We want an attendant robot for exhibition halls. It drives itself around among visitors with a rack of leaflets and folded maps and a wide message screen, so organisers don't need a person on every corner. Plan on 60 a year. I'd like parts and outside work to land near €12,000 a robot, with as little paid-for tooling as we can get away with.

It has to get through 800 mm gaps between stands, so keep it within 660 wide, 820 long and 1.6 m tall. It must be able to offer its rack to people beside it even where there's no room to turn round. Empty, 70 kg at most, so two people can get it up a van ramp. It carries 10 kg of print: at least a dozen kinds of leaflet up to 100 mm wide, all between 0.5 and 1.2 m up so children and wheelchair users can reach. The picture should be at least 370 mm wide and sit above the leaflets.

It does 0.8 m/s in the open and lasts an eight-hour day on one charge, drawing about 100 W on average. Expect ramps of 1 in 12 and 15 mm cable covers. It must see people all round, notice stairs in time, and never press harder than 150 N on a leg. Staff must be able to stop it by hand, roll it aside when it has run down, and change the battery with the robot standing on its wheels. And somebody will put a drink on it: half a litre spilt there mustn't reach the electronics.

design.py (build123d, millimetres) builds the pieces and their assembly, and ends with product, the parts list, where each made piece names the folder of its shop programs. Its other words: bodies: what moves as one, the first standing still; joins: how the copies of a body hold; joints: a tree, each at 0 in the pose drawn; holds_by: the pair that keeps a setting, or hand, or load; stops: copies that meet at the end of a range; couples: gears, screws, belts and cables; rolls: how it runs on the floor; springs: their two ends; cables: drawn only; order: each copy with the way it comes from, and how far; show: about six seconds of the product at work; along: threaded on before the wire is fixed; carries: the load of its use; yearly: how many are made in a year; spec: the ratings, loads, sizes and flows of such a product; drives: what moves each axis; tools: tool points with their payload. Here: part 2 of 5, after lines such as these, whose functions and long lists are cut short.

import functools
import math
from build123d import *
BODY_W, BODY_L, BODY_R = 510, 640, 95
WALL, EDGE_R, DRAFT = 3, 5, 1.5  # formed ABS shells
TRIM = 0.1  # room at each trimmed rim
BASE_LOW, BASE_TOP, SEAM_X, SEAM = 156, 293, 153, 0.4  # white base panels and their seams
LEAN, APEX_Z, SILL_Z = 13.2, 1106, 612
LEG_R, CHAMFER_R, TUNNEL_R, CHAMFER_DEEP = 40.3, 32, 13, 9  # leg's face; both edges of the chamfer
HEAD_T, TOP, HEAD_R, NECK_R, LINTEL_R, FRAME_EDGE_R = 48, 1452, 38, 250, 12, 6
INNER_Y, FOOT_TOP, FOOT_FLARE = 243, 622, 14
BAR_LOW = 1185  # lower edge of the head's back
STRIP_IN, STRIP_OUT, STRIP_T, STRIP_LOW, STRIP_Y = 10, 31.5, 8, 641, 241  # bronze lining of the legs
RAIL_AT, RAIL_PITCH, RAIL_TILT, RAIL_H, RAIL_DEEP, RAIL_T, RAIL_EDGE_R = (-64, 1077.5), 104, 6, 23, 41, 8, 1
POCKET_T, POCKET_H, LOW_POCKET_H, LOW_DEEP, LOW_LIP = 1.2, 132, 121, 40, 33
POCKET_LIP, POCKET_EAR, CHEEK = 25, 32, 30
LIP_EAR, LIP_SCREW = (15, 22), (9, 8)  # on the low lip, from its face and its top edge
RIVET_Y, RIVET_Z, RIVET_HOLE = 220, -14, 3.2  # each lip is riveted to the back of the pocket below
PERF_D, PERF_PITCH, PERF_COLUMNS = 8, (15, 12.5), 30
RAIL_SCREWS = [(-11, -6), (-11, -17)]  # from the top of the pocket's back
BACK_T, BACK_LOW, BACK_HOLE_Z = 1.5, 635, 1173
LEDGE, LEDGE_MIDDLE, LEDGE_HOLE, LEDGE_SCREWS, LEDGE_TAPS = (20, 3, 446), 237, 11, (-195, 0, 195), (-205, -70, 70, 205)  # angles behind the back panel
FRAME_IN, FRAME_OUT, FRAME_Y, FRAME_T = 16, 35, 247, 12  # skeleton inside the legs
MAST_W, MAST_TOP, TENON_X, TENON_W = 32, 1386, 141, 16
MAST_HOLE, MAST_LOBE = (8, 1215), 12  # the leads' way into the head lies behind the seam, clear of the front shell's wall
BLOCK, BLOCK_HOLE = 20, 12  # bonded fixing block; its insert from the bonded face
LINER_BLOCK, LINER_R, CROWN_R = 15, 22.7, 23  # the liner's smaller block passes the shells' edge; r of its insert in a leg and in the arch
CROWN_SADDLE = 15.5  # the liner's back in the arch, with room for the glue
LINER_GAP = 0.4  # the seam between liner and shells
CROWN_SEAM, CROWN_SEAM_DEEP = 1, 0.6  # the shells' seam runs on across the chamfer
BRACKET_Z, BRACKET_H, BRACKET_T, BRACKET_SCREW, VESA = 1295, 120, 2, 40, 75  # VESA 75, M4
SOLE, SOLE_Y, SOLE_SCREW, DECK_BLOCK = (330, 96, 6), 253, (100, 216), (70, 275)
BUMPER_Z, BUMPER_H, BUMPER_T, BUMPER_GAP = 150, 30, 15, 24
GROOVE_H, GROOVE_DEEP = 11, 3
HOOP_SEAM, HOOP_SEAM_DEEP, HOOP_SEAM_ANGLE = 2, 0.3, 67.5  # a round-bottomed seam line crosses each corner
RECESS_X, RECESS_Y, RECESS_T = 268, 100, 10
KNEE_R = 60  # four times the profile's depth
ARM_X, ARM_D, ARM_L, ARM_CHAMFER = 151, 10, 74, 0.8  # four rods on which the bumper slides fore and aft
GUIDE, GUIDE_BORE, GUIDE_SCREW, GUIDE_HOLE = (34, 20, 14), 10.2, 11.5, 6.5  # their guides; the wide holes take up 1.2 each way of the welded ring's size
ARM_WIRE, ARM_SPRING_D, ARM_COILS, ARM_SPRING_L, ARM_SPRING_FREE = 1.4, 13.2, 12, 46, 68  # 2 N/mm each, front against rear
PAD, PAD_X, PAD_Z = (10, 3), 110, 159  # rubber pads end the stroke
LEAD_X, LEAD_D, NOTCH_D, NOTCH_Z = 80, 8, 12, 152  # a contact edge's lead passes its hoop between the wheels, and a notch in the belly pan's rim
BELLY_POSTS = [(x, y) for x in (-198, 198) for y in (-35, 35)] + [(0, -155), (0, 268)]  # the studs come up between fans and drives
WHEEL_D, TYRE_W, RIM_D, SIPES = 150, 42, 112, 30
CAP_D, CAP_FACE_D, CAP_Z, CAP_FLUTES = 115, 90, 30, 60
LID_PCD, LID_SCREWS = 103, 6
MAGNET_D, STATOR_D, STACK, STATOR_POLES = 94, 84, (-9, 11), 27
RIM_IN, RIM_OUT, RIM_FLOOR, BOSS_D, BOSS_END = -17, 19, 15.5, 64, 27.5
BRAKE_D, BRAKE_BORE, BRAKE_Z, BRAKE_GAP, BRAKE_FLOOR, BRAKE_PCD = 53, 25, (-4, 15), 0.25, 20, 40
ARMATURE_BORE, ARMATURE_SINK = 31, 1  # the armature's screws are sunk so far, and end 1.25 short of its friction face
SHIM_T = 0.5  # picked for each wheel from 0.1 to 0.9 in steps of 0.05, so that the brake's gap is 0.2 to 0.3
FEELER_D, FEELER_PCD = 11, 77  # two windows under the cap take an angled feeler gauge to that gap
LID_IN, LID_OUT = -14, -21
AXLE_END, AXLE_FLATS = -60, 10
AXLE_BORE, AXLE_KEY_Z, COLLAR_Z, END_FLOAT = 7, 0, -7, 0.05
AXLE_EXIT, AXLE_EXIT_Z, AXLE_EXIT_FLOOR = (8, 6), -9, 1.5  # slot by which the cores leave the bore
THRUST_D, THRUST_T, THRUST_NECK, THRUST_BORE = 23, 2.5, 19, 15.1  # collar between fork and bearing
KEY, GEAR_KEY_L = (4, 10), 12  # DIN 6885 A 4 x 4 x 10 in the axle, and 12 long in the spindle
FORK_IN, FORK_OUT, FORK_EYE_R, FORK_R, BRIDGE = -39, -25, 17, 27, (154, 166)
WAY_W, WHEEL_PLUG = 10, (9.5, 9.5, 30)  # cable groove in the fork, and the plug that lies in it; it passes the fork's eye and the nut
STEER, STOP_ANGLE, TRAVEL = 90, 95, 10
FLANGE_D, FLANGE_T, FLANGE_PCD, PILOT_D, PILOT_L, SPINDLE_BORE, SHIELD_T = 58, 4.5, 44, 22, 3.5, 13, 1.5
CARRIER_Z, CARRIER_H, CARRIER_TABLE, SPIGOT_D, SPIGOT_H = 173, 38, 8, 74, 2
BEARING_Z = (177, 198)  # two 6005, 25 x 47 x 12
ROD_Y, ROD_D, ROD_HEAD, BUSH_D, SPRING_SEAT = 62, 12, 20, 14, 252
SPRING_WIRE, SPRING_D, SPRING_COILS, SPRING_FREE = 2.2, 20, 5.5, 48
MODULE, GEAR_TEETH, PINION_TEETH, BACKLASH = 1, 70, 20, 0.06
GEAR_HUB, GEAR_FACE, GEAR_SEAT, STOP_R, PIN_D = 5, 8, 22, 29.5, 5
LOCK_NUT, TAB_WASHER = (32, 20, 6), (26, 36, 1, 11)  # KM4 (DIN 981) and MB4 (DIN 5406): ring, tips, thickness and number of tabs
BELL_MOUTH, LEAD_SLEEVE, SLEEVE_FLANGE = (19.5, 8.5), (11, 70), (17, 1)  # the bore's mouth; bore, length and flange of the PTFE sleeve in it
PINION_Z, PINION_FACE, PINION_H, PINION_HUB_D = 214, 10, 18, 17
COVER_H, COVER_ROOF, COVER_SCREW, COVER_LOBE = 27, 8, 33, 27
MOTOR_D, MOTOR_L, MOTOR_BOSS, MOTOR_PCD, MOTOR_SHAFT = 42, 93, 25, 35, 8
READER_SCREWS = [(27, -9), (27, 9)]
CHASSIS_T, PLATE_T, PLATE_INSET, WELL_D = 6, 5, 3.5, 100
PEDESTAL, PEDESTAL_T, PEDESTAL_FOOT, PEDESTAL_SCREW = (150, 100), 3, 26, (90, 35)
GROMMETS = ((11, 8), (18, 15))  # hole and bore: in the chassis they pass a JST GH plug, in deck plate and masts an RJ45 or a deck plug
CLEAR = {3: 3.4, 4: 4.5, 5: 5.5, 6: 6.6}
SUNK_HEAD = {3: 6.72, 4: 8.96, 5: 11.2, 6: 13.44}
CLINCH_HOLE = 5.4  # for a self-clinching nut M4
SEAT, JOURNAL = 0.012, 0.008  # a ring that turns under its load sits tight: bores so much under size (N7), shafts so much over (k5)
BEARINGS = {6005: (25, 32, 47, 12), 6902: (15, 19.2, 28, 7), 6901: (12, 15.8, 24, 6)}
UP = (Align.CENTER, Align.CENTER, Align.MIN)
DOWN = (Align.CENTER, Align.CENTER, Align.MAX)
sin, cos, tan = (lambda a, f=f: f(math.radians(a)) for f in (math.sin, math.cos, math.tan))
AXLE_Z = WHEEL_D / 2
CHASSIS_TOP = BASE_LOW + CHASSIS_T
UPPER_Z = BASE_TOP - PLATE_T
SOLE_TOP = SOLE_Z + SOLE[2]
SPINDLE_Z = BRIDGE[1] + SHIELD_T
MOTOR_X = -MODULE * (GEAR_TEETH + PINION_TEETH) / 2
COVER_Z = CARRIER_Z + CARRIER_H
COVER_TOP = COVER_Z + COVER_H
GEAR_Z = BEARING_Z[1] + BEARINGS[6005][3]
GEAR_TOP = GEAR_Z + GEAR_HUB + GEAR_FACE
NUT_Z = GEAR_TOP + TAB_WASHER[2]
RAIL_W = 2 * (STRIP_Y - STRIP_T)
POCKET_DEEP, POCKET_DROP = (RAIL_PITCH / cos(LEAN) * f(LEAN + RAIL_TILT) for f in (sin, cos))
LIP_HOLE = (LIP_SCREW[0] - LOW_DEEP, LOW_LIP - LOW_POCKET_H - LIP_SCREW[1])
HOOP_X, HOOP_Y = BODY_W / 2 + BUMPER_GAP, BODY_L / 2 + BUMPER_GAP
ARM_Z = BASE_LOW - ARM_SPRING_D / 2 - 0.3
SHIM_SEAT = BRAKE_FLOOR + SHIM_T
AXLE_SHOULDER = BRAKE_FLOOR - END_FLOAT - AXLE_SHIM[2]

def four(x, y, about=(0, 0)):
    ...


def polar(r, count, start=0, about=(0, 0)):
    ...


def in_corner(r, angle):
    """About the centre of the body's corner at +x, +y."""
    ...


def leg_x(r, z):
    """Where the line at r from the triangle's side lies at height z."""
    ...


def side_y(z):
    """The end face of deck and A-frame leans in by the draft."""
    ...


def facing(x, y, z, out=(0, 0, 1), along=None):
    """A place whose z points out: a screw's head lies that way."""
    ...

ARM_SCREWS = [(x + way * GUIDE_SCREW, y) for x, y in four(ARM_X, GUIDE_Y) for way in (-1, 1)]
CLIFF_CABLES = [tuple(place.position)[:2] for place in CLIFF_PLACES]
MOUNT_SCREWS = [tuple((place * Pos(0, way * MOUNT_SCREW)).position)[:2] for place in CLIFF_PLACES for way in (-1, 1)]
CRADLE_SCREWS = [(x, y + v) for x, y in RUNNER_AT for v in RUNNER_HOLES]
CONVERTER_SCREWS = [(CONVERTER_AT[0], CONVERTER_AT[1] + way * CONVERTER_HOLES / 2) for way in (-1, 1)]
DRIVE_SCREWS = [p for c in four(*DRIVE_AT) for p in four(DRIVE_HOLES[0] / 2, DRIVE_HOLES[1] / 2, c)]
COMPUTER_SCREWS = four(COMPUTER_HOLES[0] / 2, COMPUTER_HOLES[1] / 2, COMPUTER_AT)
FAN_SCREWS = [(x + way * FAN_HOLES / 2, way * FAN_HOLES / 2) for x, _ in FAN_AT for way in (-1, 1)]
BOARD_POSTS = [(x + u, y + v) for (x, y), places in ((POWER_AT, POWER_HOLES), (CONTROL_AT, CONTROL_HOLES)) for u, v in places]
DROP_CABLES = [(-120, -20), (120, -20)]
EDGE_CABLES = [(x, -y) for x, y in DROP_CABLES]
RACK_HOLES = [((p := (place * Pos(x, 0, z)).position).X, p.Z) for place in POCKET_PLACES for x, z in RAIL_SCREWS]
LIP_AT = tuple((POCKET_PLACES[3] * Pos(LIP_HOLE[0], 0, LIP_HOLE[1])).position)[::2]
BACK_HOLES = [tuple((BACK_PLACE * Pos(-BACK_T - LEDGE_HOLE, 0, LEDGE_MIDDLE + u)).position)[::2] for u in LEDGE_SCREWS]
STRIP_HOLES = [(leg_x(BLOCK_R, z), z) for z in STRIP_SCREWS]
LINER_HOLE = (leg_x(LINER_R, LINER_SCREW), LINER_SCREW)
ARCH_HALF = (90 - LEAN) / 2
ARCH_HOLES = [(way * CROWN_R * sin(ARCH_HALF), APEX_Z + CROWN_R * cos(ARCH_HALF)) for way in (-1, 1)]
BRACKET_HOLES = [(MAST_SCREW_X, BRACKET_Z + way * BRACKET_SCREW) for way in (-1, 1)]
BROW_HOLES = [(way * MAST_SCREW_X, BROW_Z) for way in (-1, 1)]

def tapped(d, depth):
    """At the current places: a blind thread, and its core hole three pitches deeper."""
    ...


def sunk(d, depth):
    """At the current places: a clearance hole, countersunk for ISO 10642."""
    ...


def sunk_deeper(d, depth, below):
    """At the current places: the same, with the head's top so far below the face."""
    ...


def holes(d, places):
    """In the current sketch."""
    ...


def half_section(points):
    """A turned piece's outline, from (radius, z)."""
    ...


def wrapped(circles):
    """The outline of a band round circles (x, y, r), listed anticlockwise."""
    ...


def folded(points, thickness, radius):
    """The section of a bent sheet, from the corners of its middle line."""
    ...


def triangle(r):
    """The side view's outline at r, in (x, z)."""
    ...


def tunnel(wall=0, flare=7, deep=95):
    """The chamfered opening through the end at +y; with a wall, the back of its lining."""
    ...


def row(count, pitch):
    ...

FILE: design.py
def on_crown(r):
    """The seam's middle line at r, in the chamfer over the arch at +y."""
    depth = CHAMFER_DEEP * (CHAMFER_R - r) / (CHAMFER_R - TUNNEL_R) + CROWN_SEAM_DEEP - CROWN_SEAM / 2
    return (Pos(0, side_y(APEX_Z) - depth, APEX_Z) * Rot(DRAFT, 0, 0) * Pos(0, 0, r)).position


CROWN_ENDS = on_crown(TUNNEL_R - 2), on_crown(CHAMFER_R + 2)


def make_liner():
    """Chamfer and inner faces of both legs at +y. It only butts against the shells, and has four blocks and screws of its own."""
    with BuildPart() as liner:
        add(tunnel(WALL, deep=90))
        add(tunnel(flare=9), mode=Mode.SUBTRACT)
        extrude(Plane.XZ.offset(-STRIP_Y - TRIM) * triangle(CHAMFER_R - LINER_GAP), amount=100, dir=(0, 1, 0), mode=Mode.INTERSECT)
        split(bisect_by=Plane.XY.offset(FOOT_TOP + TRIM))
        low, high = CROWN_ENDS
        with Locations(facing(*low, high - low)):
            Cylinder(CROWN_SEAM / 2, (high - low).length, align=UP, mode=Mode.SUBTRACT)
    return liner.part


def make_liner_block():
    """Bonded by a side to the liner's back, like a shell block; its insert goes in at z = 0"""
    with BuildPart() as block:
        Box(LINER_BLOCK, LINER_BLOCK, LINER_BLOCK, align=DOWN)
        Cylinder(2.5, LINER_BLOCK, align=DOWN, mode=Mode.SUBTRACT)
    return block.part


def make_crown_block():
    """A liner block for the arch: its saddle has the liner's draft"""
    with BuildPart() as block:
        with Locations((LINER_BLOCK / 2, 0)):
            Box(LINER_BLOCK + 1.5, LINER_BLOCK, LINER_BLOCK, align=(Align.MAX, Align.CENTER, Align.MAX))
        with Locations((-CROWN_R, 0)):
            Cone(CROWN_SADDLE, CROWN_SADDLE - LINER_BLOCK * tan(DRAFT), LINER_BLOCK, align=DOWN, mode=Mode.SUBTRACT)
        Cylinder(2.5, LINER_BLOCK, align=DOWN, mode=Mode.SUBTRACT)
    return block.part


FRAME_HOLES = [(way * x, z) for x, z in [*STRIP_HOLES, LINER_HOLE] for way in (-1, 1)] + ARCH_HOLES + BRACKET_HOLES + BROW_HOLES


def make_skeleton():
    """Flat, in (x, z): two legs, a mast, and tenons that stand on the sole."""
    knee = FOOT_TOP + 4
    shoulder = APEX_Z + (FRAME_OUT / cos(LEAN) - MAST_W / 2) / tan(LEAN)
    half = [(leg_x(FRAME_IN, knee + 12), knee + 12), (TENON_X - TENON_W / 2, knee), (TENON_X - TENON_W / 2, SOLE_TOP), (TENON_X + TENON_W / 2, SOLE_TOP), (TENON_X + TENON_W / 2, knee - 2), (MAST_W / 2, shoulder), (MAST_W / 2, MAST_TOP)]
    with BuildPart() as skeleton:
        with BuildSketch() as outline:
            Polygon(*half, *[(-x, z) for x, z in half[::-1]], (0, APEX_Z + FRAME_IN / sin(LEAN)), align=None)
            fillet([v for v in outline.vertices() if abs(v.X) < 0.1], FRAME_IN)
            fillet(outline.vertices().group_by(Axis.Y)[-1], 4)
            with Locations(MAST_HOLE):
                Circle(MAST_LOBE)
            holes(GROMMETS[1][0], [MAST_HOLE])
            holes(CLEAR[4], FRAME_HOLES)
        extrude(amount=FRAME_T, dir=(0, 0, 1))
        with Locations(*[facing(way * TENON_X, SOLE_TOP, FRAME_T / 2, (0, -1, 0)) for way in (-1, 1)]):
            tapped(6, 17)
    return skeleton.part


def strip_holes(hand, front):
    """Countersunk from the face that shows; countersunk from behind, for the rack; tapped, for a ledge."""
    return [(hand * x, z) for x, z in STRIP_HOLES], [(-hand * x, z) for x, z in RACK_HOLES + [LIP_AT] if front], [(hand * x, z) for x, z in BACK_HOLES if not front]


def rack_strip(hand, front):
    """Flat, in (x, z), on the leg at hand * x; z = STRIP_T is the face that shows."""
    top = lambda r: (hand * r * cos(LEAN), APEX_Z + r * sin(LEAN) - 0.2)
    shown, behind, taps = strip_holes(hand, front)
    with BuildPart() as strip:
        with BuildSketch() as outline:
            Polygon(top(STRIP_IN), top(STRIP_OUT), *[(hand * leg_x(r, STRIP_LOW), STRIP_LOW) for r in (STRIP_OUT, STRIP_IN)], align=None)
            fillet(outline.vertices().group_by(Axis.Y)[0], 5)
            if taps:
                holes(4, taps)
        extrude(amount=STRIP_T, dir=(0, 0, 1))
        with Locations(*[facing(x, z, STRIP_T) for x, z in shown], *[facing(x, z, 0, (0, 0, -1)) for x, z in behind]):
            sunk(4, STRIP_T)
    return strip.part


def make_right_strip():
    return rack_strip(1, True)


def make_left_strip():
    return rack_strip(-1, True)


def make_right_back_strip():
    return rack_strip(1, False)


def make_left_back_strip():
    return rack_strip(-1, False)


def make_arch():
    """Half of the arch, about +y; two meet in a seam at the crown."""
    half = ARCH_HALF - 0.4
    with BuildPart() as arch:
        revolve(Rot(0, 0, 90 - half) * half_section([(STRIP_IN, 0), (STRIP_OUT, 0), (STRIP_OUT, STRIP_T), (STRIP_IN, STRIP_T)]), Axis.Z, 2 * half)
        with Locations((0, CROWN_R, STRIP_T)):
            sunk(4, STRIP_T)
    return arch.part


def make_rail():
    """A bar in front of the pocket; the origin is the top of the pocket's back."""
    with BuildPart() as rail:
        with Locations((-RAIL_DEEP, 0, 0)):
            Box(RAIL_T, RAIL_W, RAIL_H, align=(Align.MIN, Align.CENTER, Align.MAX))
        fillet(rail.edges().filter_by(Axis.Y), RAIL_EDGE_R)
    return rail.part


def make_rail_cheek():
    """Welded behind each end of a rail; it lies inside the pocket's ear, and takes two screws from behind the strip."""
    with BuildPart() as cheek:
        with BuildSketch(Plane.XZ):
            with Locations((RAIL_T - RAIL_DEEP, 0)):
                Rectangle(CHEEK, RAIL_H, align=(Align.MIN, Align.MAX))
            holes(4, RAIL_SCREWS)
        extrude(amount=RAIL_T / 2, both=True)
    return cheek.part


CHEEK_Y = RAIL_W / 2 - POCKET_T - RAIL_T / 2
POCKET_BACK_W = RAIL_W - 4 * POCKET_T - 2


def perforation(high):
    """Holes in a pocket's back, as (y, z)."""
    return [(y, -RAIL_H - 2 - k * PERF_PITCH[1]) for k in range(int((high - RAIL_H - 14) / PERF_PITCH[1]) + 1) for y in row(PERF_COLUMNS, PERF_PITCH[0])]


def pocket(high, deep, lip):
    """Perforated back, floor and lip, with an ear at each upper corner."""
    t, y = POCKET_T, (RAIL_W - POCKET_T) / 2
    with BuildPart() as sheet:
        extrude(Plane.XZ * folded([(-t / 2, 0), (-t / 2, t / 2 - high), (t / 2 - deep, t / 2 - high), (t / 2 - deep, lip - high)], t, t), amount=POCKET_BACK_W / 2, both=True)
        extrude(folded([(-POCKET_EAR, -y), (-t / 2, -y), (-t / 2, y), (-POCKET_EAR, y)], t, t), amount=RAIL_H, dir=(0, 0, -1))
        with BuildSketch(Plane.XZ):
            with Locations(*RAIL_SCREWS):
                Circle(CLEAR[4] / 2)
        extrude(amount=RAIL_W, both=True, mode=Mode.SUBTRACT)
        with Locations(*[facing(0, u, v, (1, 0, 0)) for u, v in perforation(high)]):
            Cylinder(PERF_D / 2, 4 * t, mode=Mode.SUBTRACT)
        with Locations(*[facing(0, way * RIVET_Y, RIVET_Z, (1, 0, 0)) for way in (-1, 1)]):
            Cylinder(RIVET_HOLE / 2, 4 * t, mode=Mode.SUBTRACT)
    return sheet.part


def make_pocket():
    with BuildPart() as sheet:
        add(pocket(POCKET_H, POCKET_DEEP, POCKET_LIP))
        with Locations(*[facing(-POCKET_DEEP, way * RIVET_Y, RIVET_Z - POCKET_DROP, (1, 0, 0)) for way in (-1, 1)]):
            Cylinder(RIVET_HOLE / 2, 4 * POCKET_T, mode=Mode.SUBTRACT)
    return sheet.part


def make_low_pocket():
    """Its lip has ears of its own, screwed to the strips."""
    t, y = POCKET_T, (RAIL_W - POCKET_T) / 2
    with BuildPart() as sheet:
        add(pocket(LOW_POCKET_H, LOW_DEEP, LOW_LIP))
        extrude(Pos(-LOW_DEEP, 0, LOW_LIP - LOW_POCKET_H) * folded([(LIP_EAR[0], -y), (t / 2, -y), (t / 2, y), (LIP_EAR[0], y)], t, t), amount=LIP_EAR[1], dir=(0, 0, -1))
        with BuildSketch(Plane.XZ):
            with Locations(LIP_HOLE):
                Circle(CLINCH_HOLE / 2)
        extrude(amount=RAIL_W, both=True, mode=Mode.SUBTRACT)
    return sheet.part


BACK_H = (BAR_LOW - 1 - BACK_LOW) / cos(LEAN)
BACK_EYES = [(way * (RAIL_W / 2 - LEDGE_HOLE), LEDGE_MIDDLE + u) for way in (-1, 1) for u in LEDGE_TAPS]
BACK_EYE = (BACK_HOLE_Z - BACK_LOW) / cos(LEAN)
BACK_W = RAIL_W - 1


def back_outline():
    with BuildSketch() as outline:
        with Locations((0, BACK_H / 2)):
            RectangleRounded(BACK_W, BACK_H, 8)
        holes(7, [(0, BACK_EYE)])
        holes(CLEAR[5], BACK_EYES)  # 0.75 of float round each M4
    return outline.sketch


def make_back_panel():
    """Its outer face is x = 0, and z runs up the slope."""
    with BuildPart() as panel:
        extrude(Plane.YZ * back_outline(), amount=BACK_T, dir=(-1, 0, 0))
    return panel.part


def make_ledge():
    """An angle: its leg along x lies on a strip, and the back panel is screwed to the other from outside"""
    leg, wall, length = LEDGE
    with BuildPart() as ledge:
        with BuildSketch():
            Polygon((0, 0), (leg, 0), (leg, wall), (wall, wall), (wall, leg), (0, leg), align=None)
        extrude(amount=length / 2, both=True)
        with Locations(*[facing(LEDGE_HOLE, 0, u, (0, -1, 0)) for u in LEDGE_SCREWS]):
            Cylinder(CLEAR[4] / 2, wall, align=DOWN, mode=Mode.SUBTRACT)
        with Locations(*[facing(0, LEDGE_HOLE, u, (-1, 0, 0)) for u in LEDGE_TAPS]):
            Cylinder(2, wall, align=DOWN, mode=Mode.SUBTRACT)
    return ledge.part


BRACKET_X, BRACKET_LEG = HEAD_T / 2 - WALL, 20


def make_screen_bracket():
    """A channel between the masts, for the screen; its back is x = 0."""
    t, y = BRACKET_T, FRAME_Y - BRACKET_T / 2
    with BuildPart() as bracket:
        extrude(folded([(-BRACKET_LEG, -y), (-t / 2, -y), (-t / 2, y), (-BRACKET_LEG, y)], t, t), amount=BRACKET_H / 2, both=True)
        with BuildSketch(Plane.XZ):
            with Locations((-BLOCK_HOLE, -BRACKET_SCREW), (-BLOCK_HOLE, BRACKET_SCREW)):
                Circle(CLINCH_HOLE / 2)
        extrude(amount=BODY_L, both=True, mode=Mode.SUBTRACT)
        with BuildSketch(Plane.YZ):
            with Locations(*four(VESA / 2, VESA / 2)):
                Circle(CLEAR[4] / 2)
        extrude(amount=-t, mode=Mode.SUBTRACT)
    return bracket.part


SOLE_SUNK = [(6, (way * TENON_X, FRAME_Y + FRAME_T / 2)) for way in (-1, 1)] + [(4, (way * DECK_BLOCK[0], DECK_BLOCK[1])) for way in (-1, 1)]


def make_sole():
    """Under the legs at +y."""
    with BuildPart() as sole:
        with BuildSketch():
            with Locations((0, SOLE_Y)):
                RectangleRounded(*SOLE[:2], 6)
                RectangleRounded(110, SOLE[1] - 32, 10, mode=Mode.SUBTRACT)
            holes(CLEAR[5], [(way * SOLE_SCREW[0], SOLE_SCREW[1]) for way in (-1, 1)])
        extrude(amount=SOLE[2])
        for d, (x, y) in SOLE_SUNK:
            with Locations(facing(x, y, 0, (0, 0, -1))):
                sunk(d, SOLE[2])
    return sole.part


# ---------------------------------------------------------------- Bumper
# The welded ring slides 21 fore and aft against 8 N/mm, and the edges give 5 more. An edge opens after 1; the brake relays drop in 15 ms, and as they cut the coils themselves the brakes bite 25 ms later.
# Within 1 m of anything the lidar holds the robot to 0.2 m/s ahead and 0.1 astern. Loaded, and with 90 ms allowed for those 40, it then uses 20 of those 26, and a leg takes 120 N.
# Sideways the ring doesn't give, so it closes on anything at 0.04 m/s and uses 3.5 of the edge's own 5.

HOOP_SECTION = [(-BUMPER_T / 2, -BUMPER_H / 2 + 1), (1 - BUMPER_T / 2, -BUMPER_H / 2), (BUMPER_T / 2 - 4, -BUMPER_H / 2), (BUMPER_T / 2, 5 - BUMPER_H / 2), (BUMPER_T / 2, -GROOVE_H / 2), (BUMPER_T / 2 - GROOVE_DEEP, -GROOVE_H / 2)]
HOOP_SECTION += [(out, -z) for out, z in HOOP_SECTION[::-1]]
HOOP_START = (RECESS_X - BUMPER_T / 2 * cos(45), RECESS_Y + BUMPER_T / 2 * sin(45))
HOOP_KNEE = (HOOP_X + BUMPER_T / 2, HOOP_START[1] + HOOP_X + BUMPER_T / 2 - HOOP_START[0])
HOOP_CORNER = (HOOP_X + BUMPER_T / 2, HOOP_Y + BUMPER_T / 2)
HOOP_R = BODY_R + BUMPER_GAP + BUMPER_T / 2
HOOP_HOLES = [facing(sx * ARM_X, HOOP_Y + BUMPER_T - GROOVE_DEEP, ARM_Z - BUMPER_Z, (0, 1, 0)) for sx in (-1, 1)]
HOOP_LEAD = facing(-LEAD_X, HOOP_Y + BUMPER_T - GROOVE_DEEP, 0, (0, 1, 0))
HOOP_END = Plane((*HOOP_START, 0), x_dir=(cos(45), -sin(45), 0), z_dir=(-cos(45), -sin(45), 0))


def hoop_seam(way):
    """The middle line of the seam at way * x: down the chamfer, the face and the other chamfer."""
    (top, high), (face, low) = HOOP_SECTION[-3], HOOP_SECTION[-4]
    out, slope = HOOP_SEAM / 2 - HOOP_SEAM_DEEP, math.degrees(math.atan2(face - top, high - low))
    half = [(top + out * cos(slope), high + out * sin(slope)), (face + out, low + out * tan(slope / 2))]
    return [Vector(way * x, y, z) for r, z in half + [(r, -z) for r, z in half[::-1]] for x, y in [in_corner(HOOP_R + r, HOOP_SEAM_ANGLE)]]


def hoop_line():
    """The middle line of the hoop at +y."""
    half = [HOOP_START, HOOP_KNEE, HOOP_CORNER]
    with BuildLine() as line:
        Polyline(*half, *[(-x, y) for x, y in half[::-1]])
        fillet(line.vertices().group_by(Axis.Y)[-1], HOOP_R)
        fillet(line.vertices().group_by(Axis.Y)[1], KNEE_R)
    return line.wire()


def make_bumper_hoop():
    with BuildPart() as hoop:
        with BuildSketch(HOOP_END):
            Polygon(*HOOP_SECTION, align=None)
        sweep(path=hoop_line())
        with Locations(*HOOP_HOLES):
            sunk(4, BUMPER_T)
            Cone(SUNK_HEAD[4] / 2, SUNK_HEAD[4] / 2 + 1, 1, align=UP, mode=Mode.SUBTRACT)  # the countersink runs out in the groove's wall, under the edge
        with Locations(HOOP_LEAD):
            Cylinder(LEAD_D / 2, BUMPER_T, align=DOWN, mode=Mode.SUBTRACT)
        for line in (hoop_seam(-1), hoop_seam(1)):
            for start, end in zip(line, line[1:]):
                with Locations(facing(*start, end - start)):
                    Cylinder(HOOP_SEAM / 2, (end - start).length, align=UP, mode=Mode.SUBTRACT)
    return hoop.part


def make_bumper_bar():
    """The set-back stretch between the hoops at +x."""
    with BuildPart() as bar:
        with BuildSketch():
            Polygon((0, -RECESS_Y), (0, RECESS_Y), (-RECESS_T, RECESS_Y + RECESS_T), (-RECESS_T, -RECESS_Y - RECESS_T), align=None)
        extrude(amount=BUMPER_H / 2, both=True)
    return bar.part


def make_bumper_arm():
    """Its end at z = 0 bears on the hoop."""
    with BuildPart() as arm:
        Cylinder(ARM_D / 2, ARM_L, align=UP)
        chamfer(arm.edges().group_by(Axis.Z)[-1], ARM_CHAMFER)
        with Locations(facing(0, 0, 0, (0, 0, -1))):
            tapped(4, 15)
    return arm.part


def make_arm_guide():
    """Its top, z = 0, lies under the chassis."""
    with BuildPart() as guide:
        Box(*GUIDE, align=DOWN)
        with Locations(facing(0, 0, ARM_Z - BASE_LOW, (0, 1, 0))):
            Cylinder(GUIDE_BORE / 2, GUIDE[1], mode=Mode.SUBTRACT)
        with Locations((-GUIDE_SCREW, 0), (GUIDE_SCREW, 0)):
            Cylinder(GUIDE_HOLE / 2, GUIDE[2], align=DOWN, mode=Mode.SUBTRACT)
    return guide.part


def make_arm_spring():
    return make_ring(ARM_SPRING_D, ARM_SPRING_D - 2 * ARM_WIRE, ARM_SPRING_L)


def make_pad():
    """Its adhesive face is z = 0."""
    with BuildPart() as pad:
        Cone(0.42 * PAD[0], PAD[0] / 2, PAD[1], align=DOWN)
    return pad.part


def make_contact_edge():
    floor = BUMPER_T / 2 - GROOVE_DEEP
    with BuildPart() as edge:
        with BuildSketch(HOOP_END) as section:
            with Locations((floor, 0)):
                Rectangle(8, GROOVE_H - 0.4, align=(Align.MIN, Align.CENTER))
            fillet(section.vertices().group_by(Axis.X)[-1], 4.5)
        sweep(path=hoop_line())
    return edge.part


# ---------------------------------------------------------------- Wheel: z runs outward along the axle

def make_tyre():
    seat, crown = RIM_D / 2, WHEEL_D / 2
    with BuildPart() as tyre:
        with BuildSketch(Plane.XZ):
            with BuildLine():
                Polyline((seat + 6, -TYRE_W / 2), (seat + 0.5, 1 - TYRE_W / 2), (seat, RIM_IN), (seat, RIM_OUT), (seat + 6, TYRE_W / 2))
                RadiusArc((seat + 6, TYRE_W / 2), (crown - 2.5, 11.5), 13)
                ThreePointArc((crown - 2.5, 11.5), (crown, 0), (crown - 2.5, -11.5))
                RadiusArc((crown - 2.5, -11.5), (seat + 6, -TYRE_W / 2), 13)
            make_face()
            with Locations((crown, -4), (crown, 4)):
                Rectangle(3.6, 1.6, mode=Mode.SUBTRACT)
        revolve(axis=Axis.Z)
        with Locations(*[Rot(0, 0, 360 * (k + way / 4) / SIPES) * Pos(crown - 1.8, 0, way * 12.5) * Rot(way * 30, -way * 27, 0) for k in range(SIPES) for way in (-1, 1)]):
            Box(5, 1.5, 13, mode=Mode.SUBTRACT)
    return tyre.part


CAP_GROOVE = (BOSS_D - 1.8, RIM_OUT, RIM_OUT + 3.5)  # the cap's hooks catch here

RIM_OUTSIDE = [(RIM_D / 2 - 0.5, RIM_IN), (RIM_D / 2, RIM_IN + 0.5), (RIM_D / 2, RIM_OUT - 0.5), (RIM_D / 2 - 0.5, RIM_OUT), (CAP_GROOVE[0] / 2, RIM_OUT), (CAP_GROOVE[0] / 2, CAP_GROOVE[2]), (BOSS_D / 2, CAP_GROOVE[2]), (BOSS_D / 2, BOSS_END - 1), (BOSS_D / 2 - 1, BOSS_END)]
RIM_INSIDE = [(MAGNET_D / 2 + 0.5, RIM_IN), (MAGNET_D / 2, RIM_IN + 0.5), (MAGNET_D / 2, STACK[1]), (MAGNET_D / 2 - 2.5, STACK[1]), (MAGNET_D / 2 - 2.5, RIM_FLOOR), (BRAKE_D / 2 + 2.03, RIM_FLOOR), (BRAKE_D / 2 + 0.03, RIM_FLOOR + 2),
              (BRAKE_D / 2 + 0.03, SHIM_SEAT), (12.5, SHIM_SEAT), (12 - SEAT / 2, SHIM_SEAT + 0.5), (12 - SEAT / 2, BRAKE_FLOOR + 6), (10, BRAKE_FLOOR + 6), (10, BOSS_END)]  # seats for the magnets, the armature with its shim, and a 6901
LID_OUTSIDE = [(20, LID_OUT - 2), (30, LID_OUT), (RIM_D / 2 - 0.5, LID_OUT), (RIM_D / 2, LID_OUT + 0.5), (RIM_D / 2, RIM_IN), (MAGNET_D / 2 - 0.02, RIM_IN), (MAGNET_D / 2 - 0.02, LID_IN - 0.5), (MAGNET_D / 2 - 0.52, LID_IN)]
LID_INSIDE = [(14.5, LID_IN), (14 - SEAT / 2, LID_IN - 0.5), (14 - SEAT / 2, LID_OUT), (12, LID_OUT), (12, LID_OUT - 2)]  # seat for a 6902
LID_HOLES, BRAKE_HOLES, FEELER_HOLES = polar(LID_PCD / 2, LID_SCREWS), polar(BRAKE_PCD / 2, 3), polar(FEELER_PCD / 2, 2, 90)
AXLE_THREAD = (AXLE_END, FORK_IN + 3)  # M12 x 1.25; the nut takes 25 N m
AXLE_STEP, AXLE_BORE_END = FORK_OUT + 0.5, AXLE_EXIT_Z + AXLE_EXIT[0] / 2  # the step stays clear of the fork
AXLE_OUTSIDE = [(5, AXLE_END), (6, AXLE_END + 1), (6, AXLE_STEP), (7.1, AXLE_STEP), (7.5, AXLE_STEP + 0.4), (7.5, LID_IN), (9, LID_IN), (9, COLLAR_Z), (7.5, COLLAR_Z),
                (7.5, AXLE_SHOULDER - 0.3), (7.2, AXLE_SHOULDER), (6, AXLE_SHOULDER), (6, BRAKE_FLOOR + 5.5), (5.5, BRAKE_FLOOR + 6)]


def make_rim():
    with BuildPart() as rim:
        revolve(half_section(RIM_OUTSIDE + RIM_INSIDE[::-1]), Axis.Z)
        with Locations(*[facing(x, y, RIM_IN, (0, 0, -1)) for x, y in LID_HOLES]):
            tapped(3, 9)
        with Locations(*[(x, y, BOSS_END) for x, y in BRAKE_HOLES]):
            sunk_deeper(3, BOSS_END - SHIM_SEAT, ARMATURE_SINK)
        with Locations(*[(x, y, RIM_OUT) for x, y in FEELER_HOLES]):
            Cylinder(FEELER_D / 2, RIM_OUT - RIM_FLOOR, align=DOWN, mode=Mode.SUBTRACT)
    return rim.part


def make_lid():
    with BuildPart() as lid:
        revolve(half_section(LID_OUTSIDE + LID_INSIDE), Axis.Z)
        with Locations(*[facing(x, y, LID_OUT, (0, 0, -1)) for x, y in LID_HOLES]):
            sunk(3, RIM_IN - LID_OUT)
    return lid.part


def keyway(r, z, length=KEY[1] + 0.1):
    """At radius r on +x, for a key."""
    with BuildSketch(Plane.YZ.offset(r - 2.5)) as slot:
        with Locations((0, z)):
            SlotOverall(length, KEY[0], rotation=90)
    return slot.sketch


def make_axle():
    with BuildPart() as axle:
        revolve(half_section([(0, AXLE_END), *AXLE_OUTSIDE, (0, AXLE_OUTSIDE[-1][1])]), Axis.Z)
        with Locations((0, 0, AXLE_END)):
            Cylinder(AXLE_BORE / 2, AXLE_BORE_END - AXLE_END, align=UP, mode=Mode.SUBTRACT)
        with BuildSketch(Plane.YZ.offset(-AXLE_EXIT_FLOOR)):
            with Locations((0, AXLE_EXIT_Z)):
                SlotOverall(*AXLE_EXIT, rotation=90)
        extrude(amount=-10, mode=Mode.SUBTRACT)
        with Locations(*[(0, way * (AXLE_FLATS / 2 + 2), AXLE_STEP) for way in (-1, 1)]):
            Box(14, 4, AXLE_STEP - AXLE_END, align=DOWN, mode=Mode.SUBTRACT)
        extrude(keyway(7.5, AXLE_KEY_Z), amount=4, mode=Mode.SUBTRACT)
    return axle.part


THRUST_OUTSIDE = [(THRUST_D / 2, 0), (THRUST_D / 2, THRUST_T), (THRUST_NECK / 2, THRUST_T), (THRUST_NECK / 2, LID_OUT - FORK_OUT)]


def make_axle_collar():
    """The nut clamps the lid's bearing through it. It bears on 236 mm2 of the fork: 44 MPa at 25 N m, 71 at 40"""
    with BuildPart() as collar:
        revolve(half_section([(THRUST_BORE / 2, 0), *THRUST_OUTSIDE, (THRUST_BORE / 2, LID_OUT - FORK_OUT)]), Axis.Z)
    return collar.part


def make_hub_cap():
    base, hook = RIM_OUT + 1.5, BOSS_D / 2
    with BuildPart() as cap:
        revolve(half_section([(0, CAP_Z), (CAP_FACE_D / 2 - 1, CAP_Z), (CAP_FACE_D / 2, CAP_Z - 0.6), (CAP_D / 2, base + 1), (CAP_D / 2, base), (RIM_D / 2 - 1, base), (RIM_D / 2 - 1, RIM_OUT), (RIM_D / 2 - 3, RIM_OUT), (RIM_D / 2 - 3, base + 0.5), (CAP_FACE_D / 2 - 1, CAP_Z - 2), (0, CAP_Z - 2)]), Axis.Z)
        slope = math.degrees(math.atan2(CAP_Z - base - 1.6, (CAP_D - CAP_FACE_D) / 2))
        with PolarLocations((CAP_D + CAP_FACE_D) / 4, CAP_FLUTES):
            with Locations(Pos(0, 0, (CAP_Z + base + 0.4) / 2) * Rot(0, slope, 0)):
                Box(12.5, 2, 0.9, mode=Mode.SUBTRACT)
        finger = half_section([(hook + 0.1, CAP_Z - 1), (hook + 0.1, CAP_GROOVE[2]), (hook - 0.6, CAP_GROOVE[2] - 0.7), (hook - 0.6, CAP_GROOVE[2] - 1.1), (hook + 0.3, RIM_OUT + 0.5), (hook + 1.1, RIM_OUT + 0.5), (hook + 1.1, CAP_Z - 1)])
        for k in range(6):  # snap hooks with a barb of 0.6, whose ramps let go at about 90 N
            revolve(Rot(0, 0, 60 * k) * finger, Axis.Z, 15)
    return cap.part


def make_stator():
    """Wound stack on its spider, with the board for Hall sensors and encoder. The board lies over the axle's slot and keeps the cores off the turning lid."""
    with BuildPart() as stator:
        with Locations((0, 0, STACK[0])):
            Cylinder(STATOR_D / 2, STACK[1] - STACK[0], align=UP)
            Cylinder(27, STACK[1] - STACK[0], align=UP, mode=Mode.SUBTRACT)
            with PolarLocations(STATOR_D / 2, STATOR_POLES):
                Box(5, 2, STACK[1] - STACK[0], align=UP, mode=Mode.SUBTRACT)
        with Locations((0, 0, sum(STACK) / 2)):
            with PolarLocations(34, STATOR_POLES, 180 / STATOR_POLES):
                Box(10, 6, STACK[1] - STACK[0] + 5)  # coils
        with Locations((0, 0, COLLAR_Z)):
            Cylinder(28, BRAKE_Z[0] - COLLAR_Z, align=UP)
            Cylinder(BRAKE_BORE / 2 - 0.03, 14, align=UP)
            Cylinder(7.48, 14, align=UP, mode=Mode.SUBTRACT)  # 0.04 tight on the axle
            Box(9.3, KEY[0], 14, align=(Align.MIN, Align.CENTER, Align.MIN), mode=Mode.SUBTRACT)
            with Locations(*BRAKE_HOLES):
                Cylinder(CLEAR[3] / 2, BRAKE_Z[0] - COLLAR_Z, align=UP, mode=Mode.SUBTRACT)
            Box(23, AXLE_EXIT[1] + 2, BRAKE_Z[0] - COLLAR_Z, align=(Align.MAX, Align.CENTER, Align.MIN), mode=Mode.SUBTRACT)  # window for the cores and the brake's leads
        revolve(Rot(0, 0, 135) * half_section([(15, -11), (27.5, -11), (27.5, -8), (26, -8), (26, -9.4), (15, -9.4)]), Axis.Z, 90)
    return stator.part


def brake_part(bore, low, high, thread_deep):
    with BuildPart() as part:
        add(Pos(0, 0, low) * make_ring(BRAKE_D, bore, high - low))
        with Locations(*[(x, y, low) for x, y in BRAKE_HOLES]):
            Cylinder(1.5, thread_deep, align=UP, mode=Mode.SUBTRACT)
    return part.part


def make_brake_magnet():
    """Its magnets draw the armature on; its coil cancels them while the robot drives."""
    return brake_part(BRAKE_BORE, *BRAKE_Z, 6)


def make_brake_armature():
    """With its leaf spring and flange."""
    return brake_part(ARMATURE_BORE, BRAKE_Z[1] + BRAKE_GAP, BRAKE_FLOOR, BRAKE_FLOOR - BRAKE_Z[1] - BRAKE_GAP)


def make_brake_shim():
    """Between armature and rim, it sets the brake's gap"""
    with BuildPart() as shim:
        with BuildSketch():
            Circle(BRAKE_D / 2 - 0.5)
            holes(ARMATURE_BORE, [(0, 0)])
            holes(CLEAR[3], BRAKE_HOLES)
        extrude(amount=SHIM_T)
    return shim.part


def make_magnet_ring():
    with BuildPart() as ring:
        with BuildSketch(Plane.XY.offset(STACK[0])):
            Circle(MAGNET_D / 2 - 0.03)
            Circle(STATOR_D / 2 + 0.5, mode=Mode.SUBTRACT)
            with PolarLocations(STATOR_D / 2 + 1, 30):
                Rectangle(3, 0.8, mode=Mode.SUBTRACT)
        extrude(amount=STACK[1] - STACK[0])
    return ring.part


def make_ring(outside, bore, high):
    """Washers, sleeves, buffers and magnet rings."""
    with BuildPart() as ring:
        Cylinder(outside / 2, high, align=UP)
        Cylinder(bore / 2, high, align=UP, mode=Mode.SUBTRACT)
    return ring.part


def make_key(length):
    with BuildPart() as key:
        with BuildSketch(Plane.YZ):
            SlotOverall(length, KEY[0], rotation=90)
        extrude(amount=KEY[0])
    return key.part


# ---------------------------------------------------------------- Steering and springing

FORK_EYE = (AXLE_FLATS + 0.1, 12.1, 2.5)
FORK_HOLES = polar(FLANGE_PCD / 2, 4, 45)
WAY_LOW, WAY_THROUGH, WAY_FLOOR, WAY_BEND, WAY_END = AXLE_Z + 19, BRIDGE[0] - 10, BRIDGE[1] - WAY_W, 18, 2
PLUG_X, PLUG_TOP = FORK_IN + WAY_W - WHEEL_PLUG[0] / 2, WAY_THROUGH - 3


def fork_front():
    """Seen along the axle, in (y, z)."""
    with BuildSketch() as front:
        add(wrapped([(0, AXLE_Z, FORK_EYE_R), (0, BRIDGE[0] - 14, FORK_R)]))
        with Locations((0, BRIDGE[0] - 14)):
            Rectangle(2 * FORK_R, BRIDGE[1] - BRIDGE[0] + 14, align=(Align.CENTER, Align.MIN))
            Rectangle(2 * FORK_R, 40, align=(Align.CENTER, Align.MIN))
        split(bisect_by=Plane.XZ.offset(-BRIDGE[1]))
    return front.sketch


def make_fork():
    with BuildPart() as fork:
        extrude(Plane.YZ.offset(FORK_IN) * fork_front(), amount=FORK_OUT - FORK_IN, dir=(1, 0, 0))
        with BuildSketch(Plane.XY.offset(BRIDGE[0])):
            Rectangle(-FORK_IN, 2 * FORK_R, align=(Align.MAX, Align.CENTER))
            Circle(FORK_R)
        extrude(amount=BRIDGE[1] - BRIDGE[0])
        fillet([e for e in fork.edges().filter_by(Axis.Y) if abs((e @ 0.5).X - FORK_OUT) + abs((e @ 0.5).Z - BRIDGE[0]) < 0.01], 2)
        with BuildSketch(Plane.YZ.offset(FORK_IN)):
            with Locations((0, AXLE_Z)):
                RectangleRounded(*FORK_EYE)
        extrude(amount=FORK_OUT - FORK_IN, mode=Mode.SUBTRACT)
        for low, deep in ((WAY_LOW, WAY_W), (WAY_THROUGH, WAY_BEND)):  # the cable's way up the arm, opened out where it bends
            with BuildSketch(Plane.YZ.offset(FORK_IN)):
                with Locations((0, low + 50)):
                    SlotOverall(100, WAY_W, rotation=90)
            extrude(amount=deep, mode=Mode.SUBTRACT)
        with BuildSketch(Plane.XY.offset(WAY_FLOOR)):
            with Locations(((FORK_IN + WAY_END) / 2, 0)):
                SlotCenterToCenter(WAY_END - FORK_IN, WAY_W)
        extrude(amount=20, mode=Mode.SUBTRACT)
        with Locations((0, 0, BRIDGE[1])):
            Cylinder(PILOT_D / 2, 2.5, align=DOWN, mode=Mode.SUBTRACT)
            with Locations(*FORK_HOLES):
                Cylinder(2.5, BRIDGE[1] - BRIDGE[0], align=DOWN, mode=Mode.SUBTRACT)
    return fork.part


def make_wheel_shield():
    """Clamped between fork and spindle, it keeps fingers and dirt out of the base."""
    with BuildPart() as shield:
        with BuildSketch():
            Circle(WELL_D / 2)
            holes(PILOT_D + 0.5, [(0, 0)])
            holes(CLEAR[5], FORK_HOLES)
        extrude(amount=SHIELD_T)
    return shield.part


SPINDLE_THREAD = (GEAR_TOP - SPINDLE_Z, NUT_Z + LOCK_NUT[2] + 2 - SPINDLE_Z)  # M20 x 1
SPINDLE_TOP, SPINDLE_KEY_Z = COVER_TOP + 8 - SPINDLE_Z, (GEAR_Z + GEAR_TOP) / 2 - SPINDLE_Z
SPINDLE_KEYWAY = (SPINDLE_KEY_Z - GEAR_KEY_L / 2 - 0.05, SPINDLE_TOP + KEY[0])  # it runs out through the thread, for the washer's tab
PILOT_NOTCH_Z, PILOT_NOTCH_R = -0.2, 3  # with the bell mouth it lets the lead's socket, 9.5 x 15, turn from the fork's groove into the bore
SPINDLE_OUTSIDE = [(PILOT_D / 2 - 0.42, -PILOT_L), (PILOT_D / 2 - 0.02, 0.4 - PILOT_L), (PILOT_D / 2 - 0.02, 0), (FLANGE_D / 2 - 0.5, 0), (FLANGE_D / 2, 0.5), (FLANGE_D / 2, FLANGE_T - 0.5), (FLANGE_D / 2 - 0.5, FLANGE_T), (15, FLANGE_T),
                   (15, BEARING_Z[0] - SPINDLE_Z), (12.5 + JOURNAL / 2, BEARING_Z[0] - SPINDLE_Z), (12.5 + JOURNAL / 2, GEAR_Z - 1 - SPINDLE_Z), (12, GEAR_Z - 0.5 - SPINDLE_Z), (GEAR_SEAT / 2 - 0.01, GEAR_Z - 0.5 - SPINDLE_Z), (GEAR_SEAT / 2 - 0.01, SPINDLE_THREAD[0] - 2),
                   (9.2, SPINDLE_THREAD[0] - 2), (9.2, SPINDLE_THREAD[0]), (10, SPINDLE_THREAD[0]), (10, SPINDLE_THREAD[1] - 0.8), (9.2, SPINDLE_THREAD[1]), (8.98, SPINDLE_THREAD[1]), (8.98, SPINDLE_TOP - 0.4), (8.58, SPINDLE_TOP)]
SPINDLE_INSIDE = [(BELL_MOUTH[0] / 2, -PILOT_L), (SPINDLE_BORE / 2, BELL_MOUTH[1] - PILOT_L), (SPINDLE_BORE / 2, SPINDLE_TOP - 0.8), (SPINDLE_BORE / 2 + 0.8, SPINDLE_TOP)]


def make_spindle():
    """Keyway and notch are on its +x, which is turned inboard."""
    with BuildPart() as spindle:
        revolve(half_section(SPINDLE_OUTSIDE + SPINDLE_INSIDE[::-1]), Axis.Z)
        with Locations(*[(x, y, FLANGE_T) for x, y in FORK_HOLES]):
            sunk(5, FLANGE_T)
        extrude(keyway(GEAR_SEAT / 2, sum(SPINDLE_KEYWAY) / 2, SPINDLE_KEYWAY[1] - SPINDLE_KEYWAY[0]), amount=4, mode=Mode.SUBTRACT)
        with BuildSketch(Plane.YZ):
            with Locations((0, PILOT_NOTCH_Z)):
                RectangleRounded(WAY_W, WAY_W, PILOT_NOTCH_R, align=(Align.CENTER, Align.MAX))
        extrude(amount=PILOT_D, mode=Mode.SUBTRACT)
    return spindle.part


def make_lead_sleeve():
    """It keeps the twisting lead off the steel."""
    (bore, length), (flange, thick), outside = LEAD_SLEEVE, SLEEVE_FLANGE, SPINDLE_BORE + 0.09
    with BuildPart() as sleeve:
        revolve(half_section([(bore / 2, thick - length), (outside / 2, thick - length), (outside / 2, 0), (flange / 2, 0), (flange / 2, thick), (bore / 2 + 0.8, thick), (bore / 2, thick - 0.8)]), Axis.Z)
    return sleeve.part


SPACER = (31, 25.2, BEARING_Z[1] - BEARING_Z[0] - BEARINGS[6005][3])


def make_bearing_spacer():
    return make_ring(*SPACER)


def toothed(teeth):
    """Involute teeth, 20 degrees; one is centred on +x."""
    pitch = MODULE * teeth / 2
    base, tip, root = pitch * cos(20), pitch + MODULE, pitch - 1.25 * MODULE
    involute = lambda r: math.tan(a := math.acos(min(base / r, 1))) - a
    half = lambda r: math.degrees((math.pi * MODULE / 2 - BACKLASH) / (2 * pitch) + involute(pitch) - involute(r))
    start = max(base, root)
    with BuildSketch() as gear:
        with BuildLine():
            for k in range(teeth):
                at = lambda r, way, k=k: (r * cos(360 * k / teeth + way * half(r)), r * sin(360 * k / teeth + way * half(r)))
                for way in (-1, 1):
                    ThreePointArc(at(start, way), at(pitch, way), at(tip, way))
                    if start > root:
                        Line(at(root, way), at(start, way))
                RadiusArc(at(tip, -1), at(tip, 1), -tip)
                RadiusArc(at(root, 1), at(root, -1, k + 1), -root)
        make_face()
    return gear.sketch


GEAR_HUB_D, GEAR_KEYWAY = 31, GEAR_SEAT / 2 + 1.8
SET_SCREW_Z = (PINION_FACE + PINION_H) / 2


def make_steering_gear():
    with BuildPart() as gear:
        extrude(Pos(0, 0, GEAR_HUB) * toothed(GEAR_TEETH), amount=GEAR_FACE, dir=(0, 0, 1))
        Cylinder(GEAR_HUB_D / 2, GEAR_HUB, align=UP)
        Cylinder(GEAR_SEAT / 2, GEAR_HUB + GEAR_FACE, align=UP, mode=Mode.SUBTRACT)
        Cone(GEAR_SEAT / 2 + 0.4, GEAR_SEAT / 2, 0.4, align=UP, mode=Mode.SUBTRACT)
        Box(GEAR_KEYWAY, KEY[0], GEAR_HUB + GEAR_FACE, align=(Align.MIN, Align.CENTER, Align.MIN), mode=Mode.SUBTRACT)
        with Locations((-STOP_R, 0)):
            Cylinder(PIN_D / 2 - 0.01, GEAR_HUB + GEAR_FACE, align=UP, mode=Mode.SUBTRACT)
    return gear.part


def make_pinion():
    with BuildPart() as pinion:
        extrude(toothed(PINION_TEETH), amount=PINION_FACE, dir=(0, 0, 1))
        Cylinder(PINION_HUB_D / 2, PINION_H, align=UP)
        Cylinder(MOTOR_SHAFT / 2, PINION_H, align=UP, mode=Mode.SUBTRACT)
        with Locations(facing(0, 0, SET_SCREW_Z, (1, 0, 0))):
            Cylinder(2, PINION_HUB_D, align=UP, mode=Mode.SUBTRACT)
    return pinion.part


COVER_CIRCLES = [(COVER_SCREW, -COVER_SCREW, 9), (COVER_SCREW, COVER_SCREW, 9), (-COVER_SCREW, COVER_SCREW, 9), (MOTOR_X, 0, COVER_LOBE), (-COVER_SCREW, -COVER_SCREW, 9)]
EAR_R = 13
TABLE_CIRCLES = [*COVER_CIRCLES[:2], (0, ROD_Y, EAR_R), (MOTOR_X, 0, COVER_LOBE), (0, -ROD_Y, EAR_R)]
BOSS_CIRCLES = [(0, 0, 30), (0, ROD_Y, EAR_R), (0, 0, 30), (0, -ROD_Y, EAR_R)]
COVER_HOLES = four(COVER_SCREW, COVER_SCREW)
MOTOR_HOLES = polar(MOTOR_PCD / 2, 4, 45, (MOTOR_X, 0))
CARRIER_BORE = BEARINGS[6005][2] - 0.004  # K7: these outer rings stand still, and a lip and a circlip hold them
CIRCLIP = (49.5, 1.85)  # groove for DIN 472 47 x 1.75
STOP_SLOT, STOP_DEEP, CARRIER_LIP_D = PIN_D + 1.5, 7, 40
STOP_SWEEP = STOP_ANGLE - math.degrees((STOP_SLOT - PIN_D) / 2 / STOP_R)


def make_carrier():
    top = CARRIER_H + SPIGOT_H
    with BuildPart() as carrier:
        extrude(wrapped(BOSS_CIRCLES), amount=CARRIER_H, dir=(0, 0, 1))
        extrude(Pos(0, 0, CARRIER_H - CARRIER_TABLE) * wrapped(TABLE_CIRCLES), amount=CARRIER_TABLE, dir=(0, 0, 1))
        with Locations((0, 0, CARRIER_H)):
            Cylinder(SPIGOT_D / 2 - 0.03, SPIGOT_H, align=UP)
            with Locations(*COVER_HOLES):
                Cylinder(2, CARRIER_TABLE, align=DOWN, mode=Mode.SUBTRACT)
        Cylinder(CARRIER_LIP_D / 2, top, align=UP, mode=Mode.SUBTRACT)
        Cylinder(CARRIER_BORE / 2, GEAR_Z - CARRIER_Z, align=UP, mode=Mode.SUBTRACT)  # seat for two 6005
        Cone(CARRIER_BORE / 2 + 0.4, CARRIER_BORE / 2, 0.4, align=UP, mode=Mode.SUBTRACT)
        with Locations((0, 0, BEARING_Z[0] - CARRIER_Z)):
            Cylinder(CIRCLIP[0] / 2, CIRCLIP[1], align=DOWN, mode=Mode.SUBTRACT)
        with Locations((0, -ROD_Y), (0, ROD_Y)):
            Cylinder(BUSH_D / 2, CARRIER_H, align=UP, mode=Mode.SUBTRACT)  # H7
            Cone(BUSH_D / 2 + 0.8, BUSH_D / 2, 0.8, align=UP, mode=Mode.SUBTRACT)
            with Locations((0, 0, CARRIER_H)):
                Cone(BUSH_D / 2, BUSH_D / 2 + 0.8, 0.8, align=DOWN, mode=Mode.SUBTRACT)
        with BuildSketch(Plane.XY.offset(top)):
            SlotArc(CenterArc((0, 0), STOP_R, -STOP_SWEEP, 2 * STOP_SWEEP, mode=Mode.PRIVATE), STOP_SLOT)
        extrude(amount=-STOP_DEEP, mode=Mode.SUBTRACT)
    return carrier.part


COVER_ROOM_R, COVER_EYE_D = 23, 31  # the cover lifts off over the encoder ring
NUT_ROOM = (36, 2)  # in the roof, over the lock nut


def make_gear_cover():
    with BuildPart() as cover:
        extrude(wrapped(COVER_CIRCLES), amount=COVER_H, dir=(0, 0, 1))
        with BuildSketch():
            Circle(SPIGOT_D / 2)
            with Locations((MOTOR_X, 0)):
                Circle(COVER_ROOM_R)
        extrude(amount=COVER_H - COVER_ROOF, mode=Mode.SUBTRACT)
        Cylinder(NUT_ROOM[0] / 2, COVER_H - COVER_ROOF + NUT_ROOM[1], align=UP, mode=Mode.SUBTRACT)
        with BuildSketch():
            Circle(COVER_EYE_D / 2)
            with Locations((MOTOR_X, 0)):
                Circle(MOTOR_BOSS / 2 + 0.02)
            with Locations(*COVER_HOLES, *MOTOR_HOLES):
                Circle(CLEAR[4] / 2)
            with Locations(*READER_SCREWS):
                Circle(1.5)
        extrude(amount=COVER_H, mode=Mode.SUBTRACT)
    return cover.part


ROD_L, ROD_FIT = UPPER_Z - CHASSIS_TOP, ROD_D - 0.04
ROD_OUTSIDE = [(ROD_FIT / 2 - 0.5, 0), (ROD_FIT / 2, 0.5), (ROD_FIT / 2, SPRING_SEAT - CHASSIS_TOP), (ROD_HEAD / 2, SPRING_SEAT - CHASSIS_TOP), (ROD_HEAD / 2, ROD_L - 0.5), (ROD_HEAD / 2 - 0.5, ROD_L)]
SPRING_Z = COVER_Z + 1


def make_guide_rod():
    with BuildPart() as rod:
        revolve(half_section([(0, 0), *ROD_OUTSIDE, (0, ROD_L)]), Axis.Z)
        with Locations(facing(0, 0, 0, (0, 0, -1)), (0, 0, ROD_L)):
            tapped(6, 14)
    return rod.part


def make_spring():
    return make_ring(SPRING_D, SPRING_D - 2 * SPRING_WIRE, SPRING_SEAT - SPRING_Z)


def make_bush():
    with BuildPart() as bush:
        revolve(half_section([(ROD_D / 2, 1), (10, 1), (10, 0), (BUSH_D / 2, 0), (BUSH_D / 2, -10.4), (BUSH_D / 2 - 0.2, -11), (ROD_D / 2, -11)]), Axis.Z)
    return bush.part


def make_circlip():
    with BuildPart() as clip:
        with BuildSketch():
            Circle(CIRCLIP[0] / 2)
            with Locations((-1, 0)):
                Circle(CIRCLIP[0] / 2 - 3.4, mode=Mode.SUBTRACT)
            with Locations((-20.5, -7), (-20.5, 7)):
                Circle(3)
                Circle(1.25, mode=Mode.SUBTRACT)
            with Locations((-22, 0)):
                Rectangle(12, 8.4, mode=Mode.SUBTRACT)
        extrude(amount=1.75)
    return clip.part


def make_lock_nut():
    with BuildPart() as nut:
        add(make_ring(*LOCK_NUT))
        with PolarLocations(LOCK_NUT[0] / 2, 4):
            Box(KEY[0], KEY[0], LOCK_NUT[2], align=UP, mode=Mode.SUBTRACT)
    return nut.part


def make_tab_washer():
    """Its inner tab lies in the keyway at +x, and the outer tab opposite is bent up into a slot of the nut; the others are drawn flat"""
    (ring, tips, thick, count), wide, bend = TAB_WASHER, KEY[0] - 0.2, LOCK_NUT[0] / 2 - 0.8
    with BuildPart() as washer:
        with BuildSketch():
            Circle(ring / 2)
            for k in range(count):
                with Locations(Rot(0, 0, 180 + 360 * k / count)):
                    Rectangle(tips / 2 if k else bend, wide, align=(Align.MIN, Align.CENTER))
            Circle(LOCK_NUT[1] / 2 + 0.1, mode=Mode.SUBTRACT)
            with Locations((GEAR_SEAT / 2 - 2.4, 0)):
                Rectangle(2, wide, align=(Align.MIN, Align.CENTER))
        extrude(amount=thick)
        with Locations((thick / 2 - bend, 0)):
            Box(thick, wide, thick + tips / 2 - bend, align=UP)
    return washer.part


def make_steering_motor():
    """The face is z = 0, and the shaft points down."""
    with BuildPart() as motor:
        Cylinder(MOTOR_D / 2, MOTOR_L, align=UP)
        chamfer(motor.edges(), 0.8)
        for z in (36, 81):  # joints of gearhead, motor and encoder
            add(Pos(0, 0, z) * make_ring(MOTOR_D + 1, MOTOR_D - 1, 0.6), mode=Mode.SUBTRACT)
        Cylinder(MOTOR_BOSS / 2, 2, align=DOWN)
        Cylinder(MOTOR_SHAFT / 2 + 0.1, 16, mode=Mode.SUBTRACT)
        with PolarLocations(MOTOR_PCD / 2, 4, 45):
            Cylinder(2, 8, align=UP, mode=Mode.SUBTRACT)
        with Locations((-MOTOR_D / 2, 0, 76)):
            Box(10, 16, 9)  # keyed socket
    return motor.part


def make_motor_shaft():
    with BuildPart() as shaft:
        with Locations((0, 0, 8)):
            Cylinder(MOTOR_SHAFT / 2, COVER_TOP - PINION_Z + 8, align=DOWN)
        chamfer(shaft.edges().group_by(Axis.Z)[0], 0.4)
        with Locations((MOTOR_SHAFT - 1, 0, -5)):
            Box(MOTOR_SHAFT, MOTOR_SHAFT, 20, align=DOWN, mode=Mode.SUBTRACT)
    return shaft.part


def make_encoder_reader():
    with BuildPart() as reader:
        with Locations((15.6, 0)):
            Box(17, 26, 8, align=(Align.MIN, Align.CENTER, Align.MIN))
        fillet(reader.edges().filter_by(Axis.Z), 1.5)
        with Locations(*READER_SCREWS):
            Cylinder(CLEAR[3] / 2, 8, align=UP, mode=Mode.SUBTRACT)
    return reader.part


# ---------------------------------------------------------------- Frame

PEDESTAL_SCREWS = four(*PEDESTAL_SCREW)
CHASSIS_TAPS = [(3, BOARD_POSTS + MOUNT_SCREWS), (4, DRIVE_SCREWS + COMPUTER_SCREWS + CONVERTER_SCREWS + FAN_SCREWS + BELLY_POSTS + CRADLE_SCREWS + ARM_SCREWS)]
CHASSIS_CABLES = EDGE_CABLES + DROP_CABLES + CLIFF_CABLES
